We want a small ready-to-fly quadcopter for children and beginners to fly in the living room, about 100,000 a year. It should fly for six minutes on a charge and weigh 30 g, so that it does no harm when it hits someone. With the propellers turning it has to fit in 135 x 135 mm and stand no higher than 35 mm, because it goes in the gift box ready to use. The pilot must see at a glance which end is the front. The 2.4 GHz hand transmitter already exists, and it should work at 10 m indoors.

It will crash all day. Reckon on falls from 1.5 m onto a hard floor, and on propellers jammed in hair or curtains, which mustn't burn out a motor. A parent should be able to swap a propeller or the battery without tools. Small fingers mustn't reach the electronics or the motor wiring. The USB charger in the box is fixed too: it takes one 3.7 V lithium cell on a two-pin plug with 2.0 mm between the pins.

We're a toy moulding shop with a hand assembly bench. Our toolroom builds moulds that open straight, without sliding cores, so please stay within that. The people on the bench should see what they're fitting, and shouldn't have to hold loose wires out of the way while they close the thing up.

# The design

**What 30 g and six minutes ask for**

I plan on 33 g, because the parts add up to that: motors 11.2 g, cell and plug 7.4 g, shells and deck about 11.0 g, everything else about 3.7 g. Each rotor then lifts 8.3 g in hover. A beginner needs reserve to catch a drop, so I want at least 1.5 times the weight at full throttle.

The hard cases are on the ground. A fall from 1.5 m carries 0.033 x 9.81 x 1.5 = 0.49 J. If the craft stops in 2 mm, that is 1500 / 2 = 750 g of deceleration. A jammed motor is the worst electrical case.

**Choosing the propellers, the frame and the battery catch**

| Choice | Option | Result |
|---|---|---|
| Propeller | 40 mm | Reaches about 42,500 rpm on 3.7 V, which lifts 16 x (42.5 / 26)² x (40 / 55)⁴ = 12 g at most, short of the 12.4 g needed |
| | 62 mm, 134 mm span | Would fly no longer, since its higher torque heats the windings more; takes a ninth off full thrust, leaves 1 mm of the span and needs arms 5 mm longer, which raises the bending in every fall |
| | **55 mm, 120 mm span** | Chosen |
| Frame | Circuit board as the arms | Needs a 72 mm square blank, about six times the panel area, and leaves the wiring bare |
| | One piece with tubular arms | Leads are threaded blind, and the hollow arms need sliding cores |
| | **Two shells, split level** | Chosen: nearly everything is laid in from above |
| Battery catch | Screwed hatch | Needs a tool and has a part to lose |
| | Friction | Can't suit both a new 7.5 mm pouch and one swollen to 8 mm |
| | **Sprung tongues** | Chosen |

The motors stand on a 65 mm square, which leaves 10 mm between the discs. Diagonal pairs turn the same way, so their reaction torques cancel in hover.

**Four rotors without gears**

Each propeller sits directly on a 7 x 16 mm coreless brushed motor.

| Per rotor | Needed | Available |
|---|---|---|
| Hover torque (estimate) | 0.37 mN m | 0.5 mN m rated |
| Full throttle, 26,000 rpm | 0.7 mN m | 0.7 mN m peak |
| Thrust (estimate) | 12.4 g for 1.5 x weight | 15 to 16 g with 3.7 V at the motor, less from the cell |

With 3.7 V at the motors, four rotors give 60 to 64 g, or 1.8 to 1.9 times the weight. But their 4.8 A loses 4.8 x 0.17 = 0.8 V in the cell and leads. A cell at 3.7 V turns them at only about 22,900 rpm, where back-EMF and 0.93 A each take 1.4 + 0.93 x 1.8 + 3.7 x 0.17 = 3.7 V. That lifts 46 to 50 g, 1.4 to 1.5 times 33 g and less at 39 g, so my reserve is missed: the motors need a faster winding, to be worked out with the larger cell. Hover at about 19,000 rpm takes 4 x 0.00037 x 1990 = 2.9 W at the shafts, and 4 x 1.8 x 0.63² = 2.9 W heats the windings at 0.63 A each. As diameter grows, the first falls in proportion but the second rises as the square, so larger propellers wouldn't lengthen the flight. The motor's two bronze bushes are 9.9 mm apart between centres, and the blades run 4.1 mm above the centre of the upper one. The 0.16 N of lift is taken by the shaft's collar against the lower bush.

The hub has a six-sided bore, 0.97 mm across flats, on a 1.0 mm shaft. I estimate 20 to 40 N to push it on or pull it off, which is a job for fingers. The motor must resist more than that. Crush ribs in both shells squeeze the can, low down and again above its middle, for an estimated 60 N. In the 750 g fall a 2.8 g motor pulls with 21 N.

**A battery that goes in from behind**

The 240 mAh pouch measures 30 x 20 x 7.5 mm and lies flat in a bay 20.6 mm wide and 8.0 mm high. A deck forms the bay's roof and carries the board, so the cell puts no load on the electronics. Two tongues on the deck drop 0.6 mm behind the pouch's shoulder and should let go at 4 to 6 N. The belly is closed under the pouch's filled body: slots would save 0.2 g but lay two fifths of its underside bare. The last 4 mm of the tail, with the seal's edge and the taped protection board, stand out behind the floor. A fingernail can't get behind the cell, so a tape tab 6 mm wide stands 12 mm out from its tail to pull it by.

Using 80% of the cell gives 0.192 Ah / 2 A = 5.8 min. A 350 mAh cell would weigh about 10.5 g and put the craft near 37 g, so the model keeps 240 mAh until that weight is agreed.

**Jammed propellers**

Four blocked rotors on a full cell draw 4.2 V / (0.45 + 0.17 ohm) = 6.8 A. The plug takes 9 A and the board's copper 7 A. The cell gives 6 A steadily and 12 A in bursts, and its protection trips at 8 A, so the fuse won't stop a jam. The controller must: it compares each motor's current with that of a turning rotor and cuts all four after 0.2 s.

**Pieces and how they are made**

At 100,000 a year every plastic piece earns a mould.

| Piece | Material | Process | What it asks of the shape |
|---|---|---|---|
| Upper and lower shell | ABS | Injection moulded | 0.95 mm wall, parted on the seam; openings where steel meets steel at 3 degrees |
| Deck | ABS | Injection moulded | Parted on the plate's top |
| Propellers, two hands | PA6 | Injection moulded | Nylon fills blades 0.4 mm thick at the tip |
| Feet | Natural rubber | Compression moulded | Hollow bead that strips off its core |
| Flight board | FR4 | Etched, placed, reflowed | All components on top |

Motors, cell, plug and socket, 3 mm lamps and self-tapping screws are bought.

**Wires that stay put**

Each motor's two 0.6 mm leads run inside the arm through slots 1.1 mm wide, which pinch them. The lamp pressed in above shuts one of those slots. The 1.3 mm power leads are squeezed in a comb on the deck, which is there to keep a tug on the plug from the solder; a pull test must show that it does. The aerial is 30 mm of wire under the canopy, a quarter wave at 2.4 GHz.

**On the bench**

1. Stand the lower shell in a nest and press in the motors and their leads.
2. Add the deck, lay the board on it, press the power leads into the comb and drive two screws.
3. Press in the lamps and solder the motor leads from above.
4. Press on the upper shell, turn the craft over, and fit eight screws and four feet.
5. Add the propellers, then the cell and its plug.

Propellers are matched by a pip on each clockwise blade and on the shell beside each clockwise motor. For repairs, the propellers come off and eight screws open the shells.

**Check against the brief**

| Target | Verdict |
|---|---|
| 135 x 135 mm, propellers turning | Met: 120 x 120 mm, which leaves the guards 7.5 mm a side |
| 35 mm high | Met: 30.8 mm |
| 30 g | Missed: about 33 g before guards, and 37 g with the cell that six minutes need. Thinner shells would break sooner: may it weigh up to 39 g if the blades are guarded? |
| No harm when it hits someone | Missed: the blades are bare |
| Six minutes | Narrowly missed by calculation: 5.8 min before guards; the cell must grow to 350 mAh, for 0.28 Ah / 2 A x (33 / 39)² = 6.0 min at 39 g, which leaves 2.4 g for rings, neck, gate and the longer bay; flight test to follow |
| 10 m radio range | To be tested |
| Front seen at a glance | Met: red propellers and lamps in front, black propellers and green lamps behind |
| Fall from 1.5 m | Missed by calculation: a tail-first fall throws the cell out, and the necks are in doubt; see below |
| Jammed propeller | To be tested: rests on the controller |
| Propeller and battery changed without tools | To be tested: hand forces are estimates, and the tab's 2 x 6 mm under the end tape must bear 6 / 12 = 0.5 MPa |
| Existing charger | Met in voltage and pitch: one 3.7 V cell, two pins at 2.0 mm; polarity, key and charging current are still to be compared with the charger's |
| Fingers kept from board and motor wiring | Met for the flight board and motor wiring: pod windows are under 4 mm wide, and the deck covers the board from the battery bay; missed for the cell's protection board, which stands out of the bay under tape alone until the gate covers it |
| No sliding cores | Met: the shells part on the seam, the deck on its plate's top, and the shells' side openings shut off at 3 degrees |
| Bench work in sight, no loose wires | Met for the motor and power leads, and for the lamps' wires once the lamps are pressed in; to be tested for the aerial, which is fixed at one end only and must keep its bend |
| 100,000 a year | Not shown yet: the processes suit it, but cavities and cycle times are to be worked out; bench time to be tested |

The fall worries me most. If all 33 g lands on one foot, 243 N acts 17 mm from the arm's neck. Taken as a closed tube of 7.8 x 10.4 mm, which flatters two separate shells, the neck sees 243 x 17 / 82 = 50 MPa, above the yield of ABS. The craft will tip and the arm will give, which lowers that, but only drop tests will settle it. The neck must be deeper and the shells keyed together there; the size, for a craft of 39 g, and its weight are to be worked out first.

A tail-first fall can also throw the cell out, since 5 N holds 7.2 g only to about 70 g of deceleration. The bay needs more length for the 350 mAh cell, and a gate that fingers can open and that holds 0.0105 x 9.81 x 750 = 77 N. Its latch is to be worked out together with the longer bay. Two more dangers remain: pulling the plug is the only way to switch off, and the blades have no guard. Guard rings round the propellers must keep out faces and the hand that pulls the plug; their shape, their hold on the pods and their share of the 2.4 g are to be worked out.

**Bare blades, weak arms and a loose cell**

The model that follows still has all three, and the 240 mAh cell. Rings, neck, gate, motor winding and the larger cell hold up its release.

design.py (build123d, millimetres) builds the pieces and their assembly, and ends with product, the parts list, where each made piece names the folder of its shop programs. Its other words: bodies: what moves as one, the first standing still; joins: how the copies of a body hold; joints: a tree, each at 0 in the pose drawn; holds_by: the pair that keeps a setting, or hand, or load; stops: copies that meet at the end of a range; followers: pushed along until they touch; cables: drawn only; order: each copy with the way it comes from, and how far; show: about six seconds of the product at work; comes_out: pulls right out; limbs: a latch, tab or flap that bends as part of its piece; yearly: how many are made in a year; spec: the ratings, loads, sizes and flows of such a product; drives: what moves each axis; balances: it walks, flies, swims or balances.

FILE: design.py
"""Nano quadcopter: two moulded shells, four coreless motors, a flight board on its deck and a one-cell battery.

x points forward, y to the left, z up. Along an arm, u is the distance from the middle and v the distance across.
"""
import functools
import math

from build123d import *


# Layout
MOTOR_PITCH = 65
MOTOR_U = MOTOR_PITCH / math.sqrt(2)
ARM_ANGLES = (45, 135, 225, 315)  # front left, rear left, rear right, front right
SEAM = 13.5
WALL = 0.95
DRAFT, SHUT_DRAFT = 1, 3  # on the plastic, and where the steel of core and cavity shut on each other
RIB, LEAD_IN = 0.9, 0.3
PLAY = 0.2  # on the diameter of a moulded seat
REACH = 7  # ribs and blocks are drawn this far out, and trimmed to the skin

# Skin. Each station is a conic from a point of the seam to a point of the arm's middle plane:
# seam u, seam v, middle u, (keel z, corner, fullness), (crown z, corner, fullness).
STATIONS = [
    (12.3, 12.3, 0, (5.3, 0.89, 2.0), (24.0, 0.88, 1.1)),  # waist
    (15.6, 9.4, 8, (5.3, 0.87, 1.8), (23.3, 0.87, 1.1)),
    (19.5, 6.9, 15.5, (5.7, 0.78, 1.5), (21.3, 0.85, 1.1)),
    (24, 5.0, 22.4, (6.7, 0.72, 1.3), (19.1, 0.84, 1.1)),
    (29, 3.9, 28.6, (7.5, 0.68, 1.2), (17.9, 0.84, 1.1)),  # neck
    (34, 3.9, 33.8, (6.8, 0.66, 1.2), (17.7, 0.85, 1.2)),
    (38, 4.8, 37.8, (4.3, 0.64, 1.4), (18.0, 0.86, 1.5)),
    (42, 5.8, 41.4, (1.3, 0.66, 2.2), (18.3, 0.88, 1.9)),
    (46, 6.1, 44.2, (1.0, 0.74, 2.6), (18.3, 0.88, 2.0)),  # motor
    (49.5, 5.2, 45.6, (1.0, 0.80, 2.4), (18.3, 0.88, 2.0)),
    (52.5, 3.4, 46.4, (1.0, 0.72, 2.3), (18.3, 0.90, 2.0)),
    (54.4, 1.7, 47.0, (1.0, 0.62, 2.2), (18.3, 0.91, 2.0)),
    (55.1, 0, 47.5, (1.0, 0.56, 2.2), (18.3, 0.91, 2.0)),  # point of the pod
]
CONTOURS, ROOM_PAST = 20, 0.3
LOWER, UPPER = -1, 1

# Motor: coreless 716
CAN_D, CAN_TOP = 7, 24
CAN_L, CAN_WALL = 16, 0.35
CAN_Z = CAN_TOP - CAN_L
SHAFT_D, SHAFT_OUT = 1, 4.5
TUBE_D, TUBE_BORE, TUBE_Z = 2.4, 1.8, 4.5
BUSH_L, BUSH_PLAY = 1.6, 0.04
MAGNET_D, MAGNET_L = 4.8, 10
BASKET_D, BASKET_WALL, BASKET_Z, BASKET_L = 6, 0.45, 3, 11.5
CAP_L, COMMUTATOR_D = 2.6, 1.5
MOTOR_LEAD_V = 0.3

# Pods
MOTOR_BORE, CRUSH, GRIP_RIBS = CAN_D + PLAY, 0.1, 5  # the can crushes the tip of each rib by CRUSH
SLEEVE_D, SLEEVE_TOP = 8.8, 19.2
HOOD_U, HOOD_L, HOOD_W, HOOD_TOP = 40, 6.4, 4.4, 20.6
LEDGE_ANGLES = (0, 130, -130)  # ribs about the motor
LEDGE_R, POD_ROOM_D = 2.4, 7.7
LOWER_GRIP_TOP, UPPER_GRIP_Z, GRIP_RAMP = 10.6, 15.9, 1.4  # the crush ribs have their full height below the first and above the second
LOWER_NOSE_U, UPPER_NOSE_U = 48.6, 50.8  # solid from here to the point
WINDOWS = [(45.3, 5.0, -1, 3.5, 6.5, 12.2), (39.7, 3.8, 17, 3.0, 7.0, 12.2)]  # u, v and heading of the shut-off, width, sill, lintel
DIMPLE_U, DIMPLE_V, DIMPLE_HEADING, DIMPLE_TOP = 50.3, 3.7, -28, 12.3

# Feet
FOOT_D, FOOT_H = 5.8, 1.7
POD_FLOOR = FOOT_H + 1
FOOT_HOLE, BEAD_D, BEAD_H = 3.2, 3.9, 1.4

# Screws, self-tapping: thread, length, head diameter, head height
BODY_SCREW = (1.4, 5, 2.7, 1.1)
POD_SCREW = (1.2, 5, 2.3, 1.0)
BOARD_SCREW = (1.2, 5, 2.3, 1.0)
BODY_SCREW_X, BODY_SCREW_Y, BODY_WELL_D = 7.6, 14.1, 3.2
POD_SCREW_U, POD_WELL_D, POD_SEAT = 52.2, 2.6, 11.5
BODY_SEAT = 11.8
BODY_PILOT, SMALL_PILOT = 1.1, 0.95
BOSS_D, SMALL_BOSS_D, SPIGOT_H = 2.8, 2.4, 0.8
BODY_PILOT_END, BOARD_PILOT_END, POD_PILOT_END = 19.2, 8.8, 17  # cored up to the wall

# Cell and cage
CELL_L, CELL_W, CELL_H, CELL_R = 30, 20, 7.5, 1.2  # 752030 pouch
CELL_SEAL, CELL_TAPE, TAIL_Z, TAIL_H = 3, 2, 0.3, 6  # the tail is the pouch's seal and the taped protection board beyond it
CELL_FRONT, BELLY = 12, 5
CELL_Z = BELLY + WALL
CELL_SHOULDER = CELL_FRONT - CELL_L + CELL_SEAL
BAY_W, BAY_H = CELL_W + 0.6, CELL_H + 0.5
MOUTH_X, MOUTH_FLARE, MOUTH_L = -13.3, 10, 13  # the bay widens from here to the rear
CAGE_REAR, CAGE_FRONT, CAGE_LIP, CAGE_R, CAGE_H, CAGE_FLARE = -15.5, 13, 0.8, 1.4, 4, 15
WEB_W, STOP_Y = 3.6, 4  # webs tie the screw bosses to the bay's walls, and ribs the stop wall to the nose
TAB_L, TAB_W, TAB_T, TAB_Y = 12, 6, 0.2, 5.5  # the tape that pulls the cell out, beside its wires

# Board
BOARD_L, BOARD_W, BOARD_T, BOARD_Z = 28, 22, 0.8, 16.4
BOARD_TOP = BOARD_Z + BOARD_T
EAR_Y, EAR_W, BOARD_HOLE_D, BOARD_R = 12.7, 4.4, 1.4, 1  # ears keep the screws beside the cell
KEY_PINS, KEY_D = [(4.4, 11.2), (5.8, -11.2)], 1.2  # in notches of the board's edges: it fits one way only
MOTOR_PADS = [(12.6, 9.6), (10.6, 8.3)]  # plus and minus, in each corner
LAMP_PADS = [(12.8, 7.2), (10.7, 5.95)]
SUPPLY_PADS, ANTENNA_PAD = [(-12.6, -0.8), (-10.55, 0.6)], (5.1, 3.9)

# Deck: the bay's roof, which carries the board, catches the cell and grips the power leads
DECK_T, DECK_Z = 1, CELL_Z + BAY_H
DECK_TOP = DECK_Z + DECK_T
DECK_REAR, DECK_GAP = -16.8, 1
RAIL_L, WING_Y, WING_HOLD = 19, 12.4, 0.8  # the upper shell's ribs reach over the wings by WING_HOLD
SPINE_W, COMB_L, COMB_SLOT = 5.6, 3.2, 1  # each slot squeezes a 1.3 lead by a quarter
TONGUE_L, TONGUE_ROOT_T = 10.5, 1.7  # it thins to DECK_T at the nose, and runs out as far into the plate
NOSE_DROP, NOSE_LAND, NOSE_HOLD, NOSE_RAMP = 0.6, 0.3, 55, 25  # below the cell's top; flat; angles of the holding face and the lead-in
NOSE_X = CELL_SHOULDER + 0.2  # the holding face bears on the cell's rounded shoulder, keeps it against the stop wall and lets go at 4 to 6 N
TONGUE_ROOT = NOSE_X + TONGUE_L
TONGUE_Y = (SPINE_W / 2 + DECK_GAP, BAY_W / 2 - DECK_GAP)
NOSE_Z = CELL_Z + CELL_H - NOSE_DROP
TONGUE_TIP = NOSE_X - NOSE_LAND - (DECK_Z - NOSE_Z) / math.tan(math.radians(NOSE_RAMP))

# Lamps and the forks that hold the motor leads
LAMP_U, LAMP_Z, LAMP_D, LAMP_FLANGE_D, LAMP_FLANGE_L, LAMP_L = 23.5, 12.3, 3, 3.8, 1, 5.2
LEG_L, LEG_V = 4, 1.25
LAMP_GRIP, CRADLE_V = 0.05, 2.6
FORK_U, FORK_TOP, FORK_SLOT, FORK_FLOOR = 34, 11.5, 1.1, 9.2  # the slot pinches the pair of leads by 0.1

# Power plug, two pins at 2.0 mm
PLUG_AT, PLUG_YAW, PLUG_PITCH = (-20.6, 1, 15.7), -15, 2
SOCKET_L, SOCKET_W, SOCKET_H = 6.5, 5.6, 3.4
PLUG_L, PLUG_W, PLUG_H, PLUG_HEAD = 5.5, 4.4, 2.2, 1.6
PLUG_DEPTH, PLUG_GRIP = 3.5, 0.03

# Propellers
PROP_D, HUB_D, HUB_H = 55, 3.8, 6.3
HUB_GAP = 0.5
HUB_Z = CAN_TOP + HUB_GAP
BLADE_Z = 2.8  # above the hub's underside
HUB_FLATS = SHAFT_D - 0.03  # a six-sided bore: its flats grip the shaft and yield into its corners, 20 to 40 N on or off
HUB_DEPTH = SHAFT_OUT - HUB_GAP  # the shaft's end stops on the bore's floor
CAMBER, BLADE_EDGE = 0.04, 0.3  # an aerofoil, thickest a third behind its nose, that thins to a land at the trailing edge
BLADE = [(0.6, 2.4, 26, 1.0), (3, 3.0, 28, 1.0), (6, 4.8, 25, 0.9), (9.5, 6.0, 18, 0.8), (13, 6.4, 14, 0.7), (17, 6.0, 11, 0.65), (21, 5.2, 9, 0.55),
         (24.5, 4.3, 7.5, 0.5), (26.6, 3.2, 7, 0.45), (PROP_D / 2, 2.1, 7, 0.4)]  # radius, width, angle, thickness: 15 to 16 g of thrust for 0.7 mN m at 26,000 rpm
PIP_D, PIP_H, PIP_ROW = 1.2, 0.3, 2  # a pip on each clockwise blade and on the hoods of the clockwise motors

ON_BASE = (Align.CENTER, Align.CENTER, Align.MIN)
ARMS = [Rot(0, 0, angle) for angle in ARM_ANGLES]
BODY_SCREWS = [(sx * BODY_SCREW_X, sy * BODY_SCREW_Y) for sx in (1, -1) for sy in (1, -1)]
BOARD_HOLES = [(0, EAR_Y), (0, -EAR_Y)]
SIDES = (1, -1)


# The skin

def flank_point(k, side, t):
    """The point at t of station k's conic, from the seam (0) to the keel or crown (1)."""
    column = 4 if side == UPPER else 3
    before, station, after = STATIONS[abs(k - 1)], STATIONS[k], STATIONS[min(k + 1, len(STATIONS) - 1)]
    (u, v, middle), (z, corner, fullness) = station[:3], station[column]
    slope = (after[column][0] - before[column][0]) / (after[2] - before[2]) if k else 0
    reach = (u - middle) * corner
    a, b, c = (1 - t) ** 2, 2 * fullness * t * (1 - t), t * t
    return (Vector(u, v, SEAM) * a + Vector(middle + reach, v * corner, z + slope * reach) * b + Vector(middle, 0, z) * c) / (a + b + c)


def flank_loft(rows):
    """One flank of one arm, lofted through contours so that it meets both mirror planes without a crease. Gives the face and its seam line."""
    contours = []
    for k, row in enumerate(rows):
        tangents = []
        for end, step, square in ((0, row[1] - row[0], Vector(1, -1).normalized()), (-1, row[-1] - row[-2], Vector(0, 1))):
            down = (rows[min(k + 1, CONTOURS)][end] - rows[max(k - 1, 0)][end]).normalized()
            lean = down * down.dot(step) * (k / CONTOURS) ** 3
            tangents.append(Vector(step.X, 0, 0) if k == CONTOURS else square * square.dot(step) + lean)
        contours.append(Edge.make_spline(row, tangents, parameters=list(range(len(row))), scale=False))
    return Shell.make_loft([Wire([line]) for line in contours]).face(), contours[0]


@functools.cache
def flank(side, inset):
    """The outer flank, or the one that lies inset behind it."""
    levels = [0.35 * (1 - math.cos(math.pi * k / CONTOURS)) + 0.3 * k / CONTOURS for k in range(CONTOURS + 1)]
    if not inset:
        return flank_loft([[flank_point(k, side, t) for k in range(len(STATIONS))] for t in levels])
    outer, steps = flank(side, 0)[0], 2 * (len(STATIONS) - 1)
    inward = -math.copysign(inset, outer.normal_at(0.5, 0.5).Y)
    rows = []
    for t in levels[:-1]:
        row = []
        for s in (i / steps for i in range(steps + 1)):
            level = min(1, 3 * (s * t) ** 6)  # the pod's floor and roof are flat inside
            row.append(outer.position_at(s, t) + outer.normal_at(s, t) * inward * (1 - level) - Vector(0, 0, side * inset * level))
        waist = (row[0].X + row[0].Y) / 2
        row[0], row[-1] = Vector(waist, waist, row[0].Z), Vector(row[-1].X, 0, row[-1].Z)
        rows.append(row)
    rows[0] = [a + (b - a) * ((SEAM - side * ROOM_PAST - a.Z) / (b.Z - a.Z)) for a, b in zip(rows[0], rows[2])]
    keel = [outer.position_at(i / steps, 1) for i in range(steps + 1)]
    ways = [Vector(1, 0), *((b - a).normalized() for a, b in zip(keel, keel[2:])), Vector(1, 0)]
    return flank_loft([*rows, [p + Vector(way.Z, 0, -way.X) * side * inset for p, way in zip(keel, ways)]])


@functools.cache
def skin(side, inset=0):
    """The solid between the seam plane and eight flanks: the outside of a shell, or with inset its room."""
    faces, seam = ([half.rotate(Axis.Z, angle) for half in (shape, shape.mirror(Plane.XZ)) for angle in ARM_ANGLES] for shape in flank(side, inset))
    return Solid(Shell([*faces, Face(Wire(seam))]))


# Features that the shells and their moulds share

def post(d, z_small, z_large):
    """A drafted round post, d across at z_small and growing toward z_large."""
    grown = d / 2 + abs(z_large - z_small) * math.tan(math.radians(DRAFT))
    with BuildPart() as part:
        with BuildSketch(Plane.XZ):
            Polygon((0, z_small), (d / 2, z_small), (grown, z_large), (0, z_large), align=None)
        revolve(axis=Axis.Z)
    return part.part


def wedge(x0, x1, y0, y1, z_small, z_large, draft=DRAFT):
    """A drafted block that has these sizes at z_small and grows toward z_large."""
    with BuildPart() as part:
        for z in (z_small, z_large):
            grow = 2 * abs(z - z_small) * math.tan(math.radians(draft))
            with BuildSketch(Plane.XY.offset(z)), Locations(((x0 + x1) / 2, (y0 + y1) / 2)):
                Rectangle(abs(x1 - x0) + grow, abs(y1 - y0) + grow)
        loft(ruled=True)
    return part.part


def lead_in(d, z):
    """The chamfer at the mouth of a hole that opens upward at z."""
    with BuildPart() as part:
        with BuildSketch(Plane.XZ):
            Polygon((0, z - 2 * LEAD_IN), (d / 2 - LEAD_IN, z - 2 * LEAD_IN), (d / 2 + 2 * LEAD_IN, z + LEAD_IN), (0, z + LEAD_IN), align=None)
        revolve(axis=Axis.Z)
    return part.part


def on_arms(*shapes):
    return [arm * shape for arm in ARMS for shape in shapes]


def on_flanks(*shapes):
    return on_arms(*shapes, *(shape.mirror(Plane.XZ) for shape in shapes))


def funnel(half_width, z_small, z_large, draft):
    """A drafted block that has this half width at MOUTH_X and z_small, and flares to the rear."""
    with BuildPart() as part:
        for z in (z_small, z_large):
            grow = abs(z - z_small) * math.tan(math.radians(draft))
            narrow = half_width + grow / math.cos(math.radians(MOUTH_FLARE))
            wide = narrow + (MOUTH_L + grow) * math.tan(math.radians(MOUTH_FLARE))
            with BuildSketch(Plane.XY.offset(z)):
                Polygon((MOUTH_X, -narrow), (MOUTH_X, narrow), (MOUTH_X - MOUTH_L - grow, wide), (MOUTH_X - MOUTH_L - grow, -wide), align=None)
        loft(ruled=True)
    return part.part


def bay():
    """The cell's room and its flared mouth, open to the rear."""
    return [wedge(MOUTH_X - 2, CELL_FRONT, -BAY_W / 2, BAY_W / 2, CELL_Z, SEAM + 1), funnel(BAY_W / 2 - 0.35, CELL_Z, SEAM + 1, SHUT_DRAFT)]


def window_halves(side):
    """The pod windows as their steel forms them: from below outside the shut-off, from above inside it."""
    halves = []
    for u, v, heading, width, sill, lintel in WINDOWS:
        middle, high = (sill + lintel) / 2, (lintel - sill) / 2
        lean = high * math.tan(math.radians(DRAFT))
        if side == LOWER:
            half = wedge(-width / 2, width / 2, lean, 3, high, 1 - middle)
        else:
            half = wedge(-width / 2, width / 2, -2, -lean, -high, SEAM + 1 - middle)
        halves.append(Pos(u, v, middle) * Rot(0, 0, heading) * Rot(DRAFT - SHUT_DRAFT, 0, 0) * half)
    return on_flanks(*halves)


def dimples():
    """The three-cornered dimples beside the point of each pod."""
    with BuildPart() as part:
        with BuildSketch(Plane.XY.offset(DIMPLE_TOP)) as section:
            Polygon((0, 0), (3, 1.6), (-3, 1.6), align=None)
            fillet(section.vertices().sort_by(Axis.Y)[0], 0.6)
        extrude(amount=DIMPLE_TOP, dir=(0, -math.tan(math.radians(DRAFT)), -1))
    return on_flanks(Pos(DIMPLE_U, DIMPLE_V) * Rot(0, 0, DIMPLE_HEADING) * part.part)


def wells(grow=0):
    """The screw wells in the flanks, the scoops in the pods' points and the feet's seats, all open downward."""
    with BuildPart() as scoop:
        with BuildSketch(Plane.XY.offset(POD_SEAT + grow)), Locations((POD_SCREW_U + 2, 0)):
            SlotCenterToCenter(4, POD_WELL_D + 2 * grow)
        extrude(amount=-POD_SEAT - grow, taper=-DRAFT)
    return [*(Pos(x, y) * post(BODY_WELL_D + 2 * grow, BODY_SEAT + grow, BELLY - 1) for x, y in BODY_SCREWS),
            *on_arms(scoop.part, Pos(MOTOR_U, 0) * post(FOOT_D + PLAY + 2 * grow, FOOT_H + grow, 0))]


def hood(inset=0):
    """The bump on the inner side of a collar, or with inset its room."""
    length = HOOD_L - 2 * inset - (0.9 if inset else 0)
    with BuildPart() as part:
        with BuildSketch(Plane.XY.offset(HOOD_TOP - inset)), Locations((HOOD_U - HOOD_L / 2 + inset + length / 2, 0)):
            RectangleRounded(length, HOOD_W - 2 * inset, 1.7 - inset)
        extrude(amount=-3.8 - 1.5 * inset, taper=-3 * DRAFT)
        fillet(part.edges().group_by(Axis.Z)[-1], 0.8 - inset / 2)
    return part.part


def rear_gap():
    """The gap in the upper shell's rear wall for the cell and the deck's tongues. Its top shuts the comb over the power leads."""
    return wedge(MOUTH_X - MOUTH_L, -BOARD_L / 2, -BAY_W / 2, BAY_W / 2, BOARD_Z, SEAM - 1, SHUT_DRAFT)


def fork(u, half_width, top, seat_d=0):
    """A rib across an arm with a flared slot for the motor leads, and above that a seat for the lamp, which shuts the slot"""
    throat = FORK_FLOOR + 1.2
    with BuildPart() as part:
        add(wedge(u, u + RIB, -half_width, half_width, top, BELLY))
        with BuildSketch(Plane.YZ.offset(u - 1)):
            outline = [(FORK_SLOT / 2 - 0.02, FORK_FLOOR), (FORK_SLOT / 2, throat), (FORK_SLOT / 2 + 0.7, throat + 1.5)]
            Polygon(*outline, *((-v, z) for v, z in outline[::-1]), align=None)
            if seat_d:
                with Locations((0, LAMP_Z)):
                    Circle(seat_d / 2)
                outline = [(seat_d / 2, LAMP_Z), (seat_d / 2 + 0.02, top - 2 * LEAD_IN), (seat_d / 2 + LEAD_IN / 2, top + 0.1)]
                Polygon(*outline, *((-v, z) for v, z in outline[::-1]), align=None)
        extrude(amount=RIB + 2, mode=Mode.SUBTRACT)
    return part.part


def crush_rib(z_clear, z_full, z_end):
    """A V-shaped rib about a motor's axis, which ramps up from outside the bore to its full height"""
    tip = CAN_D / 2 - CRUSH
    with BuildPart() as part:
        for z, x in ((z_clear, MOTOR_BORE / 2 + 0.1), (z_full, tip), (z_end, tip)):
            with BuildSketch(Plane.XY.offset(z)):
                Polygon((x, 0), (x + RIB / 2, -RIB / 2), (x + RIB / 2, RIB / 2), align=None)
        loft(ruled=True)
    return part.part


def motor_bore():
    """The can's seat in the upper shell: a clear bore with a lead-in, and crush ribs"""
    r = MOTOR_BORE / 2
    with BuildPart() as part:
        with BuildSketch(Plane.XZ):
            Polygon((0, SEAM), (r + 0.4, SEAM), (r + 0.4, SEAM + 0.4), (r + 0.04, SEAM + 1.2), (r, SLEEVE_TOP - 2.4), (r, HOOD_TOP + 1), (0, HOOD_TOP + 1), align=None)
        revolve(axis=Axis.Z)
        with PolarLocations(0, GRIP_RIBS):
            add(crush_rib(UPPER_GRIP_Z - GRIP_RAMP, UPPER_GRIP_Z, HOOD_TOP + 2), mode=Mode.SUBTRACT)
    return part.part


def spigots():
    """The place and diameter of the spigot round each screw that closes the shells"""
    return [*((Pos(x, y), BOSS_D) for x, y in BODY_SCREWS), *((arm * Pos(POD_SCREW_U, 0), SMALL_BOSS_D) for arm in ARMS)]


def pilot(d, mouth, end):
    """A cored hole for a self-tapping screw, d across where the thread begins"""
    way, taper = math.copysign(1, end - mouth), abs(end - mouth) * math.tan(math.radians(DRAFT / 2))
    with BuildPart() as part:
        with BuildSketch(Plane.XZ):
            Polygon((0, mouth - way * 0.1), (d / 2 + LEAD_IN, mouth - way * 0.1), (d / 2, mouth + way * LEAD_IN), (d / 2 - taper, end), (0, end), align=None)
        revolve(axis=Axis.Z)
    return part.part


# Made pieces

@functools.cache
def make_lower_shell():
    """The chassis: motors, leads, lamps, deck and board go into it from above."""
    with BuildPart() as cage:
        with BuildSketch(Plane.XY.offset(BELLY)), Locations(((CAGE_REAR + CAGE_FRONT) / 2, 0)):
            RectangleRounded(CAGE_FRONT - CAGE_REAR, BAY_W + 2 * CAGE_LIP, CAGE_R)
        extrude(amount=CAGE_H, taper=-CAGE_FLARE)
        fillet(cage.edges().group_by(Axis.Z)[0], CAGE_R / 2)

    with BuildPart() as pod:
        add(wedge(LOWER_NOSE_U, LOWER_NOSE_U + REACH, -REACH, REACH, SEAM, POD_FLOOR - 0.5))  # nose round the screw well
        add(Pos(MOTOR_U, 0) * post(POD_ROOM_D, POD_FLOOR - 1, SEAM), mode=Mode.SUBTRACT)
        with BuildPart(mode=Mode.PRIVATE) as rib:
            add(wedge(LEDGE_R, REACH, -RIB / 2, RIB / 2, SEAM - 1, POD_FLOOR - 1))
            add(post(CAN_D + PLAY / 2, CAN_Z, SEAM), mode=Mode.SUBTRACT)  # the can is pressed down onto this ledge, which bears on its rim and end cap
            add(lead_in(CAN_D + PLAY, SEAM - 1), mode=Mode.SUBTRACT)
            add(crush_rib(LOWER_GRIP_TOP + GRIP_RAMP, LOWER_GRIP_TOP, CAN_Z - 1))
        add([Pos(MOTOR_U, 0) * Rot(0, 0, angle) * rib.part for angle in LEDGE_ANGLES])
        with Locations((MOTOR_U, 0, 0)):
            Cylinder(REACH, POD_FLOOR, align=ON_BASE)

    with BuildPart() as fittings:
        add(on_arms(pod.part, fork(FORK_U, REACH, FORK_TOP), fork(LAMP_U + LAMP_FLANGE_L + PLAY / 2, REACH, SEAM, LAMP_D - LAMP_GRIP),
                    fork(LAMP_U - RIB - PLAY / 2, CRADLE_V, SEAM, LAMP_D + PLAY)))
        outside = BAY_W / 2 + 1.05  # unbroken walls guide the cell, and a flat one stops it
        add([wedge(MOUTH_X - 1, CELL_FRONT + 1.05, -outside, outside, SEAM, BELLY), funnel(outside - 0.05, SEAM, BELLY, DRAFT)])
        add([wedge(CELL_FRONT, CELL_FRONT + REACH, y - RIB / 2, y + RIB / 2, SEAM - 1, BELLY) for y in (STOP_Y, -STOP_Y)])  # back the stop wall
        for x, y in BODY_SCREWS:
            add(Pos(x, y) * post(BODY_WELL_D + 2 * WALL, SEAM, BELLY))
            add(wedge(x - RIB / 2, x + RIB / 2, y, y + math.copysign(4, y), SEAM - 1, BELLY))
            add(wedge(x - WEB_W / 2, x + WEB_W / 2, math.copysign(BAY_W / 2, y), y, SEAM, BELLY))
        for x, y in BOARD_HOLES:
            add(Pos(x, y) * post(SMALL_BOSS_D, DECK_TOP, BELLY))
            add(wedge(x - RIB, x + RIB, math.copysign(BAY_W / 2, y), y, SEAM, BELLY))
        add(skin(LOWER, WALL / 2), mode=Mode.INTERSECT)

    with BuildPart() as board_boss:  # its tip locates the deck
        add(post(SMALL_BOSS_D, DECK_TOP, SEAM))
        chamfer(board_boss.edges().group_by(Axis.Z)[-1], LEAD_IN / 2)

    with BuildPart() as shell:
        add([skin(LOWER), cage.part])
        add(skin(LOWER, WALL), mode=Mode.SUBTRACT)
        add(window_halves(LOWER) + window_halves(UPPER), mode=Mode.SUBTRACT)
        add(fittings.part)
        add([Pos(x, y) * board_boss.part for x, y in BOARD_HOLES])
        add(bay(), mode=Mode.SUBTRACT)
        add(wells() + dimples(), mode=Mode.SUBTRACT)
        with BuildSketch(Plane.XY):
            with Locations(*BODY_SCREWS):
                Circle((BODY_SCREW[0] + PLAY) / 2)
            with PolarLocations(POD_SCREW_U, 4, ARM_ANGLES[0]):
                Circle((POD_SCREW[0] + PLAY) / 2)
        extrude(amount=SEAM + 1, mode=Mode.SUBTRACT)
        add([place * (post(d + PLAY, SEAM - SPIGOT_H, SEAM + 1) + lead_in(d + PLAY, SEAM)) for place, d in spigots()], mode=Mode.SUBTRACT)
        add([Pos(x, y) * pilot(SMALL_PILOT, DECK_TOP, BOARD_PILOT_END) for x, y in BOARD_HOLES], mode=Mode.SUBTRACT)
        with PolarLocations(MOTOR_U, 4, ARM_ANGLES[0]):
            Cylinder(FOOT_HOLE / 2, POD_FLOOR + 1, align=ON_BASE, mode=Mode.SUBTRACT)
    return shell.part


@functools.cache
def make_upper_shell():
    """The canopy, pressed down over the four cans."""
    with BuildPart() as pod:
        add(wedge(UPPER_NOSE_U, UPPER_NOSE_U + REACH, -REACH, REACH, SEAM, SLEEVE_TOP))  # nose for the screw
        with Locations((MOTOR_U, 0)), PolarLocations(0, GRIP_RIBS):
            add(wedge(CAN_D / 2 - 0.3, REACH, -RIB / 2, RIB / 2, SEAM + 0.5, SLEEVE_TOP))  # backs a crush rib

    with BuildPart() as fittings:
        over_lamp = LAMP_U + 2 * LAMP_FLANGE_L
        add(on_arms(pod.part, wedge(over_lamp, over_lamp + RIB, -REACH, REACH, LAMP_Z + (LAMP_D + PLAY) / 2, CAN_TOP)))  # keeps the lamp in its cradle
        for x, y in BODY_SCREWS:
            add(wedge(x - RIB / 2, x + RIB / 2, y, y * 1.4, SEAM + 0.5, CAN_TOP))
            add(wedge(x - RIB / 2, x + RIB / 2, math.copysign(WING_Y - WING_HOLD, y), y, DECK_TOP, CAN_TOP))  # holds the deck down
            add(Pos(x, y) * post(BOSS_D, SEAM - SPIGOT_H, CAN_TOP))
        add(skin(UPPER, WALL / 2), mode=Mode.INTERSECT)

    with BuildPart() as sleeve:
        add(post(SLEEVE_D, SLEEVE_TOP, SLEEVE_TOP - 2))
        fillet(sleeve.edges().group_by(Axis.Z)[-1], 0.3)

    with BuildPart() as shell:
        add([skin(UPPER), *on_arms(hood(), Pos(MOTOR_U, 0) * sleeve.part)])
        add([arm * Pos(HOOD_U, 0) * post(PIP_D, HOOD_TOP + PIP_H, HOOD_TOP - PIP_H) for arm in ARMS[::2]])
        add([skin(UPPER, WALL), *on_arms(hood(WALL))], mode=Mode.SUBTRACT)
        add(fittings.part)
        add([place * post(d, SEAM - SPIGOT_H, SEAM) for place, d in spigots()])
        add(on_arms(Pos(MOTOR_U, 0) * motor_bore()), mode=Mode.SUBTRACT)
        add(rear_gap(), mode=Mode.SUBTRACT)
        add([*(Pos(x, y) * pilot(BODY_PILOT, SEAM - SPIGOT_H, BODY_PILOT_END) for x, y in BODY_SCREWS),
             *on_arms(Pos(POD_SCREW_U, 0) * pilot(SMALL_PILOT, SEAM - SPIGOT_H, POD_PILOT_END))], mode=Mode.SUBTRACT)
    return shell.part


def make_deck():
    """A plate between cell and board. Two tongues ride up on the entering cell and drop behind its shoulder"""
    inner, outer = TONGUE_Y
    with BuildPart() as part:
        with BuildSketch(Plane.XY.offset(DECK_Z)) as plan:
            with Locations((-RAIL_L / 2, 0)):
                Rectangle(RAIL_L / 2 + CELL_FRONT + DECK_T, BAY_W + 2 * DECK_T, align=(Align.MIN, Align.CENTER))
            RectangleRounded(RAIL_L, 2 * WING_Y, DECK_T / 2)
            SlotCenterToCenter(2 * EAR_Y, EAR_W, rotation=90)
            with Locations((DECK_REAR, 0)):
                Rectangle(-DECK_REAR, SPINE_W, align=(Align.MIN, Align.CENTER))
            with Locations(*((TONGUE_TIP, side * (inner + outer) / 2) for side in SIDES)):
                Rectangle(-TONGUE_TIP, outer - inner, align=(Align.MIN, Align.CENTER))
            with Locations(*((TONGUE_ROOT - TONGUE_L / 2, side * y) for side in SIDES for y in (inner - DECK_GAP / 2, outer + DECK_GAP / 2))):
                SlotOverall(TONGUE_L, DECK_GAP, mode=Mode.SUBTRACT)
            fillet(plan.vertices().group_by(Axis.X)[-1], DECK_T)
        extrude(amount=DECK_T)
        chamfer([edge for edge in part.edges().group_by(Axis.Z)[0] if abs(edge.center().X - DECK_REAR) < 0.01], 2 * LEAD_IN)

        for side in SIDES:
            with BuildSketch(Plane.XZ.offset(side * (inner + outer) / 2)):  # nose and back
                Polygon((TONGUE_TIP, DECK_Z), (NOSE_X - NOSE_LAND, NOSE_Z), (NOSE_X, NOSE_Z), (NOSE_X + (DECK_Z - NOSE_Z) / math.tan(math.radians(NOSE_HOLD)), DECK_Z), align=None)
                Polygon((NOSE_X, DECK_TOP), (TONGUE_ROOT + TONGUE_L, DECK_TOP), (TONGUE_ROOT + RIB / 2, DECK_Z + TONGUE_ROOT_T), align=None)
            extrude(amount=(outer - inner) / 2, both=True)
            rail = (0.1 - RAIL_L / 2, RAIL_L / 2 - 0.1, side * ((BAY_W + DECK_T - RIB) / 2), side * ((BAY_W + DECK_T + RIB) / 2))
            add([wedge(*rail, SEAM, DECK_Z), wedge(*rail, BOARD_Z, DECK_TOP)])  # stands on the bay's wall, and carries the board's edge
            add(wedge(DECK_REAR + COMB_L - 0.1, TONGUE_ROOT + RIB / 2, side * (SPINE_W / 2 - 0.1), side * (SPINE_W / 2 - 0.1 - RIB), DECK_TOP + DECK_T, DECK_TOP))  # stiffens the spine
        add(wedge(TONGUE_ROOT + 0.1, TONGUE_ROOT + 0.1 + RIB, -BAY_W / 2 - RIB / 2, BAY_W / 2 + RIB / 2, DECK_TOP + DECK_T, DECK_TOP))  # stiffens the tongues' roots

        add(wedge(DECK_REAR + 0.1, DECK_REAR + COMB_L, 0.05 - SPINE_W / 2, SPINE_W / 2 - 0.05, BOARD_Z, DECK_TOP))  # comb
        with BuildSketch(Plane.YZ.offset(DECK_REAR)), Locations(*((side * PLUG_PITCH / 2, 0) for side in SIDES)):
            outline = [(COMB_SLOT / 2 - 0.02, DECK_TOP), (COMB_SLOT / 2, BOARD_Z - LEAD_IN), (COMB_SLOT / 2 + LEAD_IN / 2, BOARD_Z)]
            Polygon(*outline, *((-y, z) for y, z in outline[::-1]), align=None)
        extrude(amount=COMB_L + 1, mode=Mode.SUBTRACT)

        for x, y in BOARD_HOLES:  # spacers, which sit on the lower shell's bosses
            add(Pos(x, y) * post(EAR_W - PLAY, BOARD_Z, DECK_TOP))
            add(Pos(x, y) * post(SMALL_BOSS_D + PLAY, DECK_TOP, DECK_Z), mode=Mode.SUBTRACT)
            add(Pos(x, y) * post(BOARD_HOLE_D, DECK_TOP, BOARD_Z), mode=Mode.SUBTRACT)
        add([Pos(x, y) * post(KEY_D, BOARD_TOP + LEAD_IN, DECK_TOP) for x, y in KEY_PINS])
        chamfer(part.edges().group_by(Axis.Z)[-1], LEAD_IN)
    return part.part


def camber_point(row, hand, across):
    """A point of a blade section's middle line; across runs from -1 at the trailing edge to 1 at the nose, and hand is 1 for anticlockwise."""
    radius, width, angle, _ = row
    return Vector(radius, hand * across * width / 2, BLADE_Z + across * width / 2 * math.tan(math.radians(angle)) + CAMBER * width * (0.5 - across ** 2))


def propeller(hand):
    turns = [k * math.pi / 8 for k in range(-8, 9)]  # from the trailing edge along the underside, round the nose and back
    foil = [math.sin(t) * math.cos(t / 2) for t in turns]
    sections = []
    for row in BLADE:
        points = []
        for t, share in zip(turns, foil):
            half = BLADE_EDGE / 2 * math.sin(t / 2) + (row[3] - 0.6 * BLADE_EDGE) / 2 * share / max(foil)
            points.append(camber_point(row, hand, math.cos(t)) + Vector(0, 0, half / math.cos(math.radians(row[2]))))
        sections.append(Wire([Edge.make_spline(points), Edge.make_line(points[-1], points[0])]))
    blade = Solid.make_loft(sections)
    r, dome = HUB_D / 2, HUB_H - 1.6
    with BuildPart() as part:
        with BuildSketch(Plane.XZ):
            with BuildLine():
                Polyline((r - 0.02, dome), (r, BLADE_Z + 1), (r, BLADE_Z - 1), (r - 0.05, 0), (0, 0), (0, HUB_H), (0.6, HUB_H))
                RadiusArc((0.6, HUB_H), (r - 0.02, dome), 1.7)
            make_face()
        revolve(axis=Axis.Z)
        with PolarLocations(0, 2):
            add(blade)
        with BuildSketch():
            RegularPolygon(HUB_FLATS / 2, 6, major_radius=False)
        extrude(amount=HUB_DEPTH, mode=Mode.SUBTRACT)
        Cone(HUB_FLATS / 2 + LEAD_IN, HUB_FLATS / 2 - 0.1, LEAD_IN + 0.1, align=ON_BASE, mode=Mode.SUBTRACT)
    return part.part


def make_propeller_ccw():
    return propeller(1)


def make_propeller_cw():
    with BuildPart() as part:
        mirror(propeller(1), about=Plane.XZ)
        with PolarLocations(0, 2), Locations(camber_point(BLADE[PIP_ROW], -1, 0)):
            Cylinder(PIP_D / 2, BLADE[PIP_ROW][3] / 2 + 2 * PIP_H, align=ON_BASE)
    return part.part


def make_foot():
    """A rubber bung whose bead snaps through the pod's floor."""
    top = POD_FLOOR + BEAD_H
    with BuildPart() as part:
        with BuildSketch(Plane.XZ) as section:
            Polygon((0, 0), (FOOT_D / 2 - 0.1, 0), (FOOT_D / 2, FOOT_H), (FOOT_HOLE / 2, FOOT_H), (FOOT_HOLE / 2, POD_FLOOR), (BEAD_D / 2, POD_FLOOR),
                    (BEAD_D / 2, POD_FLOOR + 0.3), (FOOT_HOLE / 2 - 0.15, top), (0.7, top), (0.65, FOOT_H), (0, FOOT_H), align=None)
            fillet(section.vertices().group_by(Axis.Y)[0].sort_by(Axis.X)[-1], 0.7)
        revolve(axis=Axis.Z)
    return part.part


def make_flight_board():
    with BuildPart() as part:
        with BuildSketch() as outline:
            RectangleRounded(BOARD_L, BOARD_W, BOARD_R)
            SlotCenterToCenter(2 * EAR_Y, EAR_W, rotation=90)
            fillet([v for v in outline.vertices() if abs(v.X) < EAR_W and abs(v.Y) < BOARD_W / 2 + 0.1], BOARD_R)
            with Locations(*BOARD_HOLES):
                Circle(BOARD_HOLE_D / 2, mode=Mode.SUBTRACT)
            with Locations(*KEY_PINS):
                Circle((KEY_D + PLAY) / 2, mode=Mode.SUBTRACT)
        extrude(amount=BOARD_T)
    return part.part


# Bought pieces. The motor's parts stand on the can's open end.

def ring(outer, inner, z0, z1):
    with BuildPart() as part:
        with BuildSketch(Plane.XY.offset(z0)):
            Circle(outer / 2)
            Circle(inner / 2, mode=Mode.SUBTRACT)
        extrude(amount=z1 - z0)
    return part.part


def make_motor_can():
    """The drawn steel can with the bearing tube in its closed end."""
    with BuildPart() as part:
        Cylinder(CAN_D / 2, CAN_L, align=ON_BASE)
        fillet(part.edges().group_by(Axis.Z)[-1], 0.5)
        Cylinder(CAN_D / 2 - CAN_WALL, CAN_L - 0.6, align=ON_BASE, mode=Mode.SUBTRACT)
        add(ring(TUBE_D, TUBE_BORE, TUBE_Z, CAN_L))
        Cylinder(TUBE_BORE / 2, CAN_L, align=ON_BASE, mode=Mode.SUBTRACT)
    return part.part


def make_motor_magnet():
    return ring(MAGNET_D, TUBE_D, TUBE_Z, TUBE_Z + MAGNET_L)


def make_motor_bush():
    return ring(TUBE_BORE, SHAFT_D + BUSH_PLAY, 0, BUSH_L)


def make_motor_end_cap():
    """The plastic cap with the thrust face and the two brushes."""
    with BuildPart() as part:
        Cylinder(CAN_D / 2 - CAN_WALL, CAP_L, align=ON_BASE)
        with Locations((0, 0, 1)):
            Cylinder(2.3, CAP_L, align=ON_BASE, mode=Mode.SUBTRACT)
        with Locations(*((0, side * (COMMUTATOR_D / 2 + 0.12), 2) for side in (1, -1))):
            Box(5, 0.2, 0.5)
    return part.part


def make_motor_shaft():
    """The shaft with its commutator and thrust collar."""
    with BuildPart() as part:
        with Locations((0, 0, 1.05)):
            Cylinder(SHAFT_D / 2, CAN_L + SHAFT_OUT - 1.05, align=ON_BASE)
        chamfer(part.edges().group_by(Axis.Z)[-1], 0.15)
        add(ring(COMMUTATOR_D, SHAFT_D, 1.4, TUBE_Z - 0.05))
    return part.part


def make_motor_winding():
    """The self-supporting copper basket on its disc."""
    with BuildPart() as part:
        add(ring(BASKET_D, BASKET_D - 2 * BASKET_WALL, BASKET_Z, BASKET_Z + BASKET_L))
        add(ring(BASKET_D, COMMUTATOR_D, BASKET_Z, BASKET_Z + 0.8))
    return part.part


def make_cell():
    """The pouch, with its protection board under the taped rear end. The origin is under its front face."""
    with BuildPart() as part:
        Box(CELL_L - CELL_SEAL, CELL_W, CELL_H, align=(Align.MAX, Align.CENTER, Align.MIN))
        fillet(part.edges(), CELL_R)
        with BuildSketch(Plane.XY.offset(TAIL_Z)), Locations((-CELL_L - CELL_TAPE, 0)):
            RectangleRounded(2 * (CELL_SEAL + CELL_TAPE), CELL_W - 2, 3, align=(Align.MIN, Align.CENTER))
        extrude(amount=TAIL_H)
        with Locations((-CELL_L, TAB_Y, TAIL_Z)):
            Box(CELL_TAPE + TAB_L, TAB_W, TAB_T, align=(Align.MAX, Align.CENTER, Align.MIN))  # pull tab
    return part.part


def make_power_socket():
    """The white half of the plug, on the board's lead; its mouth looks along -x."""
    with BuildPart() as part:
        Box(SOCKET_L, SOCKET_W, SOCKET_H, align=(Align.MAX, Align.CENTER, Align.CENTER))
        chamfer(part.edges().filter_by(Axis.X), 0.4)
        with Locations((-SOCKET_L + PLUG_DEPTH / 2, 0, 0)):
            Box(PLUG_DEPTH, PLUG_W - PLUG_GRIP, PLUG_H - PLUG_GRIP, mode=Mode.SUBTRACT)
        with Locations((-SOCKET_L + PLUG_DEPTH / 2, 0, PLUG_H / 2)):
            Box(PLUG_DEPTH, 1, 0.6, mode=Mode.SUBTRACT)  # keyway
    return part.part


def make_cell_plug():
    """The keyed half on the cell's lead; its nose is at the origin."""
    with BuildPart() as part:
        Box(PLUG_L, PLUG_W, PLUG_H, align=(Align.MAX, Align.CENTER, Align.CENTER))
        with Locations((-PLUG_L / 2, 0, PLUG_H / 2)):
            Box(PLUG_L, 0.9, 0.5)  # key
        with Locations((-PLUG_L + PLUG_HEAD / 2, 0, 0)):
            Box(PLUG_HEAD, SOCKET_W + 0.6, SOCKET_H)  # grip
        with Locations(*((-PLUG_L, side * PLUG_PITCH / 2, 0) for side in (1, -1))):
            Box(2, 1.5, 1.5, mode=Mode.SUBTRACT)
    return part.part


def make_lamp():
    with BuildPart() as part:
        Cylinder(LAMP_D / 2, LAMP_L - LAMP_D / 2, align=ON_BASE)
        with Locations((0, 0, LAMP_L - LAMP_D / 2)):
            Sphere(LAMP_D / 2)
        Cylinder(LAMP_FLANGE_D / 2, LAMP_FLANGE_L, align=ON_BASE)
        with Locations((LEG_V, 0, -LEG_L), (-LEG_V, 0, -LEG_L)):
            Box(0.5, 0.5, LEG_L, align=ON_BASE)
    return part.part


def screw(d, length, head_d, head_h):
    """A pan head with a cross recess."""
    with BuildPart() as part:
        with BuildSketch(Plane.XZ) as section:
            Polygon((0, -length), (0.1 * d, -length), (d / 2, 0.8 * d - length), (d / 2, 0), (head_d / 2, 0), (head_d / 2, head_h), (0, head_h), align=None)
            fillet(section.vertices().group_by(Axis.Y)[-1].sort_by(Axis.X)[-1], head_h / 2)
        revolve(axis=Axis.Z)
        with Locations((0, 0, head_h)):
            Box(0.6 * head_d, 0.3, 1.2 * head_h, mode=Mode.SUBTRACT)
            Box(0.3, 0.6 * head_d, 1.2 * head_h, mode=Mode.SUBTRACT)
    return part.part


def make_body_screw():
    return screw(*BODY_SCREW)


def make_pod_screw():
    return screw(*POD_SCREW)


def make_board_screw():
    return screw(*BOARD_SCREW)

MOTORS = [Pos((arm * Pos(MOTOR_U, 0, CAN_Z)).position) for arm in ARMS]
LAMPS = [arm * Pos(LAMP_U, 0, LAMP_Z) * Rot(0, 90, 0) * Rot(0, 0, 90) for arm in ARMS]
HUBS = [motor * Pos(0, 0, HUB_Z - CAN_Z) * Rot(0, 0, angle) for motor, angle in zip(MOTORS, (-20, 25, -15, 20))]
SOCKET = Pos(PLUG_AT) * Rot(0, 0, PLUG_YAW)
HEAD_DOWN = Rot(180, 0, 0)

if __name__ == "__main__":
    cw, ccw, foot, lamp = make_propeller_cw(), make_propeller_ccw(), make_foot(), make_lamp()
    can, magnet, bush, end_cap = make_motor_can(), make_motor_magnet(), make_motor_bush(), make_motor_end_cap()
    shaft, winding = make_motor_shaft(), make_motor_winding()
    body_screw, pod_screw, board_screw = make_body_screw(), make_pod_screw(), make_board_screw()
    assembly = Compound(children=[
        Location((0, 0, 0)) * make_upper_shell(),  # Upper shell-1
        Location((0, 0, 0)) * make_lower_shell(),  # Lower shell-1
        Location((0, 0, BOARD_Z)) * make_flight_board(),  # Flight board-1
        Location((0, 0, 0)) * make_deck(),  # Deck-1
        Location((CELL_FRONT, 0, CELL_Z)) * make_cell(),  # Cell-1
        SOCKET * make_power_socket(),  # Power socket-1
        SOCKET * Pos(PLUG_DEPTH - SOCKET_L, 0, 0) * make_cell_plug(),  # Cell plug-1
        *[place * can for place in MOTORS],  # Motor can
        *[place * magnet for place in MOTORS],  # Motor magnet
        *[place * Pos(0, 0, z) * bush for z in (TUBE_Z, CAN_L - BUSH_L) for place in MOTORS],  # Motor bush
        *[place * end_cap for place in MOTORS],  # Motor end cap
        *[place * shaft for place in MOTORS],  # Motor shaft
        *[place * winding for place in MOTORS],  # Motor winding
        HUBS[0] * cw,  # Red propeller CW-1
        HUBS[1] * ccw,  # Black propeller CCW-1
        HUBS[2] * cw,  # Black propeller CW-1
        HUBS[3] * ccw,  # Red propeller CCW-1
        *[LAMPS[k] * lamp for k in (0, 3)],  # Red lamp
        *[LAMPS[k] * lamp for k in (1, 2)],  # Green lamp
        *[arm * Pos(MOTOR_U, 0, 0) * foot for arm in ARMS],  # Foot
        *[Pos(x, y, BODY_SEAT) * HEAD_DOWN * body_screw for x, y in BODY_SCREWS],  # Body screw
        *[arm * Pos(POD_SCREW_U, 0, POD_SEAT) * HEAD_DOWN * pod_screw for arm in ARMS],  # Pod screw
        *[Pos(x, y, BOARD_TOP) * board_screw for x, y in BOARD_HOLES],  # Board screw
    ])


# The product

def on_arm(k, u, v, z):
    return list((ARMS[k] * Pos(u, v, z)).position)


def in_corner(k, x, y, z):
    """The point over the board's corner at arm k."""
    toward = on_arm(k, 1, 0, 0)
    return [math.copysign(x, toward[0]), math.copysign(y, toward[1]), z]


def cable(d, colour, points, start="frame"):
    """A wire from the body start through these points, heading at each between the way it came and the way it goes on."""
    legs = [(Vector(b) - Vector(a)).normalized() for a, b in zip(points, points[1:])]
    ways = [(a + b).normalized() for a, b in zip(legs, legs[1:])]
    first, last = (leg * 2 * leg.dot(way) - way for leg, way in ((legs[0], ways[0]), (legs[-1], ways[-1])))
    through = [["frame" if k else start, list(p), list(way)] for k, (p, way) in enumerate(zip(points, [first, *ways, last]))]
    return {"d": d, "finish": f"{colour} plastic", "through": through}


MOTOR_WIRE, LAMP_WIRE, POWER_WIRE, ANTENNA_WIRE = 0.6, 0.3, 1.3, 0.5
IN_FORK = FORK_FLOOR + 0.5
MOTOR_WAY = [(46, CAN_Z), (45.3, 6.3), (43.6, 5.5), (41.8, 5.9), (39.6, 7.4), (37, 9), (34.4, IN_FORK), (30, IN_FORK), (25, IN_FORK), (22.6, IN_FORK),
             (19.6, 10.6), (17.9, 13)]  # u, z
MOTOR_ENDS = [[(13.3, 12.7, 15.7), (13.1, 11.5, 17.5)], [(12.1, 12.8, 15.6), (11.4, 11.4, 17.5)]]  # x, y, z over the board's edge
LAMP_WAYS = [[(14.4, 12.1, 12.8), (14.2, 11.7, 14.3), (13.8, 10.7, 15.6), (13.3, 9, 16.1)],
             [(12.1, 14.1, 12.7), (10.9, 12.7, 14.3), (10.3, 11, 15.6), (9.1, 8.6, 16.1), (9.4, 6.8, 16.2)]]  # x, y, z; the cathode's wire passes inboard of the motor's solder joint
ANTENNA_WAY = [(5.3, 3.7, 18.8), (6.5, 1.5, 20.6), (5.5, -2.5, 21.2), (0, -4, 21.6), (-6, -2.5, 21), (-9, 2, 20.2), (-8.5, 5.5, 20)]
CELL_LOOP = [(CELL_FRONT - CELL_L - CELL_TAPE, -4, 9.2), (-22.9, -3.2, 8.6), (-25.7, -1.8, 7.9), (-28.3, -0.4, 7.4), (-31.3, 1.5, 8.8), (-32.1, 2.8, 11.6), (-30.7, 3.3, 14.4)]

cables = []
for k in range(4):
    hand = 1 if k % 2 == 0 else -1  # 1: the board's long edge lies on the arm's +v side
    for side, way, pad, colour in zip((-hand, hand), MOTOR_ENDS, MOTOR_PADS, ("red", "blue") if hand == 1 else ("white", "black")):
        along = [on_arm(k, u, side * MOTOR_LEAD_V, z) for u, z in MOTOR_WAY]
        cables.append(cable(MOTOR_WIRE, colour, [*along, *(in_corner(k, *p) for p in (*way, (*pad, BOARD_TOP + MOTOR_WIRE / 2)))]))
    for side, way, pad in zip((-hand, hand), LAMP_WAYS, LAMP_PADS):
        leg = on_arm(k, LAMP_U - LEG_L, side * LEG_V, LAMP_Z)
        cables.append(cable(LAMP_WIRE, "#b87333", [leg, *(in_corner(k, *p) for p in (*way, (*pad, BOARD_Z - LAMP_WIRE / 2)))]))
for side, pad, colour in zip((-1, 1), SUPPLY_PADS, ("red", "black")):
    y, z = side * PLUG_PITCH / 2, BOARD_Z - POWER_WIRE / 2
    in_socket, in_plug = ((SOCKET * Pos(x, y)).position for x in (0, PLUG_DEPTH - SOCKET_L - PLUG_L + 1))
    cables.append(cable(POWER_WIRE, colour, [(*pad, z), (DECK_REAR + COMB_L - 1, y, z), (DECK_REAR, y, z), in_socket]))
    loop = [(x, across + side * 0.8, high) for x, across, high in CELL_LOOP]
    cables.append(cable(POWER_WIRE, colour, [*loop, in_plug], "cell"))
cables.append(cable(ANTENNA_WIRE, "white", [(*ANTENNA_PAD, BOARD_TOP), *ANTENNA_WAY]))

ROTORS = ("front left", "rear left", "rear right", "front right")
PROPELLERS = ("Red propeller CW-1", "Black propeller CCW-1", "Black propeller CW-1", "Red propeller CCW-1")
MOTOR = "coreless brushed motor 716, 3.7 V 4 W, 1.8 ohm, 1 mm shaft (two wound for each sense)"
FOUR = (1, 2, 3, 4)
TONGUES = {"left tongue": 1, "right tongue": -1}
LAMP_COPIES = ("Red lamp-1", "Green lamp-1", "Green lamp-2", "Red lamp-2")


def motor_parts(n):
    return [f"Motor {part}-{n}" for part in ("can", "magnet", "bush", "end cap", "shaft", "winding")] + [f"Motor bush-{n + 4}"]


product = {
    "name": "Nano quadcopter",
    "yearly": 100000,
    "pieces": {
        "Upper shell": {"folder": "upper_shell", "material": "ABS", "finish": "white plastic"},
        "Lower shell": {"folder": "lower_shell", "material": "ABS", "finish": "white plastic"},
        "Red propeller CW": {"folder": "propeller_cw", "material": "PA6", "finish": "#b01820 plastic"},
        "Black propeller CW": {"folder": "propeller_cw", "material": "PA6", "finish": "black plastic"},
        "Red propeller CCW": {"folder": "propeller_ccw", "material": "PA6", "finish": "#b01820 plastic"},
        "Black propeller CCW": {"folder": "propeller_ccw", "material": "PA6", "finish": "black plastic"},
        "Foot": {"folder": "foot", "material": "rubber NR", "finish": "black rubber"},
        "Flight board": {"folder": "flight_board", "material": "FR4", "finish": "green plastic"},
        "Deck": {"folder": "deck", "material": "ABS", "finish": "white plastic"},
        "Motor can": {"bought": MOTOR, "material": "steel DC01", "finish": "chrome", "grams": 1.15},
        "Motor magnet": {"bought": MOTOR, "material": "neodymium magnet", "finish": "dark grey paint", "grams": 1.0},
        "Motor bush": {"bought": MOTOR, "material": "sintered bronze", "finish": "bronze", "grams": 0.02},
        "Motor end cap": {"bought": MOTOR, "material": "PA6", "finish": "white plastic", "grams": 0.08},
        "Motor shaft": {"bought": MOTOR, "material": "stainless steel 420", "finish": "steel", "grams": 0.13},
        "Motor winding": {"bought": MOTOR, "material": "copper", "finish": "copper", "grams": 0.4},
        "Cell": {"bought": "LiPo cell 752030, 3.7 V 240 mAh 25C (50C in bursts), with protection circuit that trips at 8 A and a pull tab under its end tape", "finish": "aluminium", "grams": 7.2},
        "Cell plug": {"bought": "battery plug, 2 solid pins at 2.0 mm, 9 A, on the cell's lead", "material": "PA6", "finish": "dark grey plastic", "grams": 0.15},
        "Power socket": {"bought": "battery socket, 2 solid pins at 2.0 mm, 9 A, with 24 AWG leads", "material": "PA6", "finish": "white plastic", "grams": 0.25},
        "Red lamp": {"bought": "LED 3", "finish": "red plastic"},
        "Green lamp": {"bought": "LED 3", "finish": "green plastic"},
        "Body screw": {"bought": "TAPPING 1.4x5", "finish": "zinc steel"},
        "Pod screw": {"bought": "TAPPING 1.2x5", "finish": "blackened steel"},
        "Board screw": {"bought": "TAPPING 1.2x5", "finish": "zinc steel"},
    },
    "bodies": {"frame": ["Lower shell-1"], "cell": ["Cell-1"], **{f"{name} rotor": [f"Motor shaft-{n}", f"Motor winding-{n}", prop] for n, name, prop in zip(FOUR, ROTORS, PROPELLERS)}},
    "joins": [
        *([f"Motor can-{n}", shell, "press"] for n in FOUR for shell in ("Lower shell-1", "Upper shell-1")),
        *([prop, f"Motor shaft-{n}", "press"] for n, prop in zip(FOUR, PROPELLERS)),
        *([f"Foot-{n}", "Lower shell-1", "snap"] for n in FOUR),
        ["Cell plug-1", "Power socket-1", "press"],  # held by its spring contacts and pulled by hand before the cell is changed
    ],
    # Each rotor turns endlessly and is driven one way only; its axis points so that a positive angle gives lift.
    "joints": [
        *({"name": name, "type": "hinge", "on": "frame", "moves": f"{name} rotor", "at": list(place.position), "axis": [0, 0, sense]}
          for name, place, sense in zip(ROTORS, MOTORS, (-1, 1, -1, 1))),
        {"name": "cell change", "type": "slide", "on": "frame", "moves": "cell", "at": [0, 0, CELL_Z], "axis": [-1, 0, 0], "range": [0, CELL_L],
         "comes_out": True, "holds_by": ["Deck-1", "Cell-1"]},
    ],
    "limbs": [{"name": name, "of": "Deck-1", "at": [TONGUE_ROOT - TONGUE_L / 3, side * sum(TONGUE_Y) / 2, DECK_Z + DECK_T / 2], "axis": [0, 1, 0], "range": [0, 8],
               "box": [[TONGUE_TIP - 1, side * sum(TONGUE_Y) / 2 - 3.2, NOSE_Z - 1], [TONGUE_ROOT - TONGUE_L / 3, side * sum(TONGUE_Y) / 2 + 3.2, DECK_TOP + 1]]} for name, side in TONGUES.items()],
    "followers": [{"joint": name, "between": [name, "Cell-1"], "toward": -1} for name in TONGUES],
    "stops": [{"joint": "cell change", "at": 0, "between": ["Cell-1", "Lower shell-1"]}],
    "drives": [{"joint": name, "by": [f"Motor can-{n}", f"Motor shaft-{n}"], "rated": 0.0005, "peak": 0.0007, "speed": 26000 * 6} for n, name in zip(FOUR, ROTORS)],
    "balances": True,
    # Rails: VBAT, 3.0 to 4.2 V from the cell through plug and socket to J1 on 24 AWG, poured round the board's underside:
    #   2 A in hover (pulse width 0.6), 4.8 A at full throttle, 6.8 A with all four rotors blocked (4.2 V on 0.45 ohm, and 0.17 in cell and leads).
    #   The cell bears 6 A and 12 A in bursts, the plug 9 A and the board 7 A; the cell's protection circuit is the fuse, at 8 A.
    #   +3V0, 40 mA from regulator U4 for the controller U1, the gyro and accelerometer U2 and the radio U3.
    # Motors M1 to M4: 1.2 A each at full throttle and 2.3 A starting or blocked, from VBAT, switched by Q1 to Q4 (5 A) with flyback diodes,
    #   each on a pair of 30 AWG wires along its arm. U1 reads the sum at shunt R13 and ramps the throttle to keep it under 6 A.
    #   It reads each motor's share from the dip of VBAT at divider R9, R10 as its switch closes, and stops all four when one draws a third more
    #   than a turning rotor does at that pulse width and cell voltage for 0.2 s, which warms its winding by 12 K.
    # Lamps D5 to D8: 5 to 10 mA each from VBAT through R5 to R8, sunk in a front and a rear pair by two pins of U1, each on a pair of enamelled wires.
    # Antenna: 30 mm of wire from U3, under the canopy. There is no brake, encoder or stop button: pulling the plug cuts the drives.
    "cables": cables,
    # Socket, lamps and antenna are soldered to the board beforehand and come in with it
    # Each motor's leads are pressed into the forks of its arm, shut in by the lamp and soldered from above, all before the upper shell goes on.
    "order": [
        {"put": ["Lower shell-1"]},
        *({"put": motor_parts(n), "from": [0, 0, 1], "travel": 10} for n in FOUR),
        {"put": ["Deck-1"], "from": [0, 0, 1], "travel": 10},
        {"put": ["Flight board-1"], "from": [0, 0, 1], "travel": 10},
        {"put": ["Power socket-1"], "from": [0, 0, 1], "travel": 10},
        {"put": ["Board screw-1", "Board screw-2"], "from": [0, 0, 1], "travel": 10},
        {"put": list(LAMP_COPIES), "from": [0, 0, 1], "travel": 10},
        {"put": ["Upper shell-1"], "from": [0, 0, 1], "travel": 20},
        {"put": [f"{kind} screw-{n}" for kind in ("Body", "Pod") for n in FOUR], "from": [0, 0, -1], "travel": 20},
        {"put": [f"Foot-{n}" for n in FOUR], "from": [0, 0, -1], "travel": 8},
        {"put": list(PROPELLERS), "from": [0, 0, 1], "travel": 8},
        {"put": ["Cell-1"], "from": [-1, 0, 0], "travel": 60},
        {"put": ["Cell plug-1"], "from": list(-SOCKET.x_axis.direction), "travel": 15},
    ],
    "show": [
        {"light": True, "seconds": 0.8},
        {"move": {name: 360 for name in ROTORS}, "seconds": 1.2},
        {"move": {name: 2160 for name in ROTORS}, "seconds": 2, "steady": True},
        {"move": dict(zip(ROTORS, (2880, 3600, 3600, 2880))), "seconds": 1.2, "steady": True},
        {"move": dict(zip(ROTORS, (4320, 4320, 5040, 3600))), "seconds": 1.2, "steady": True},  # yaw
    ],
    "spec": {"grams": 30, "volts": 3.7, "watts": 7, "run_hours": 0.1, "size": [None, None, HUB_Z + HUB_H]},
}
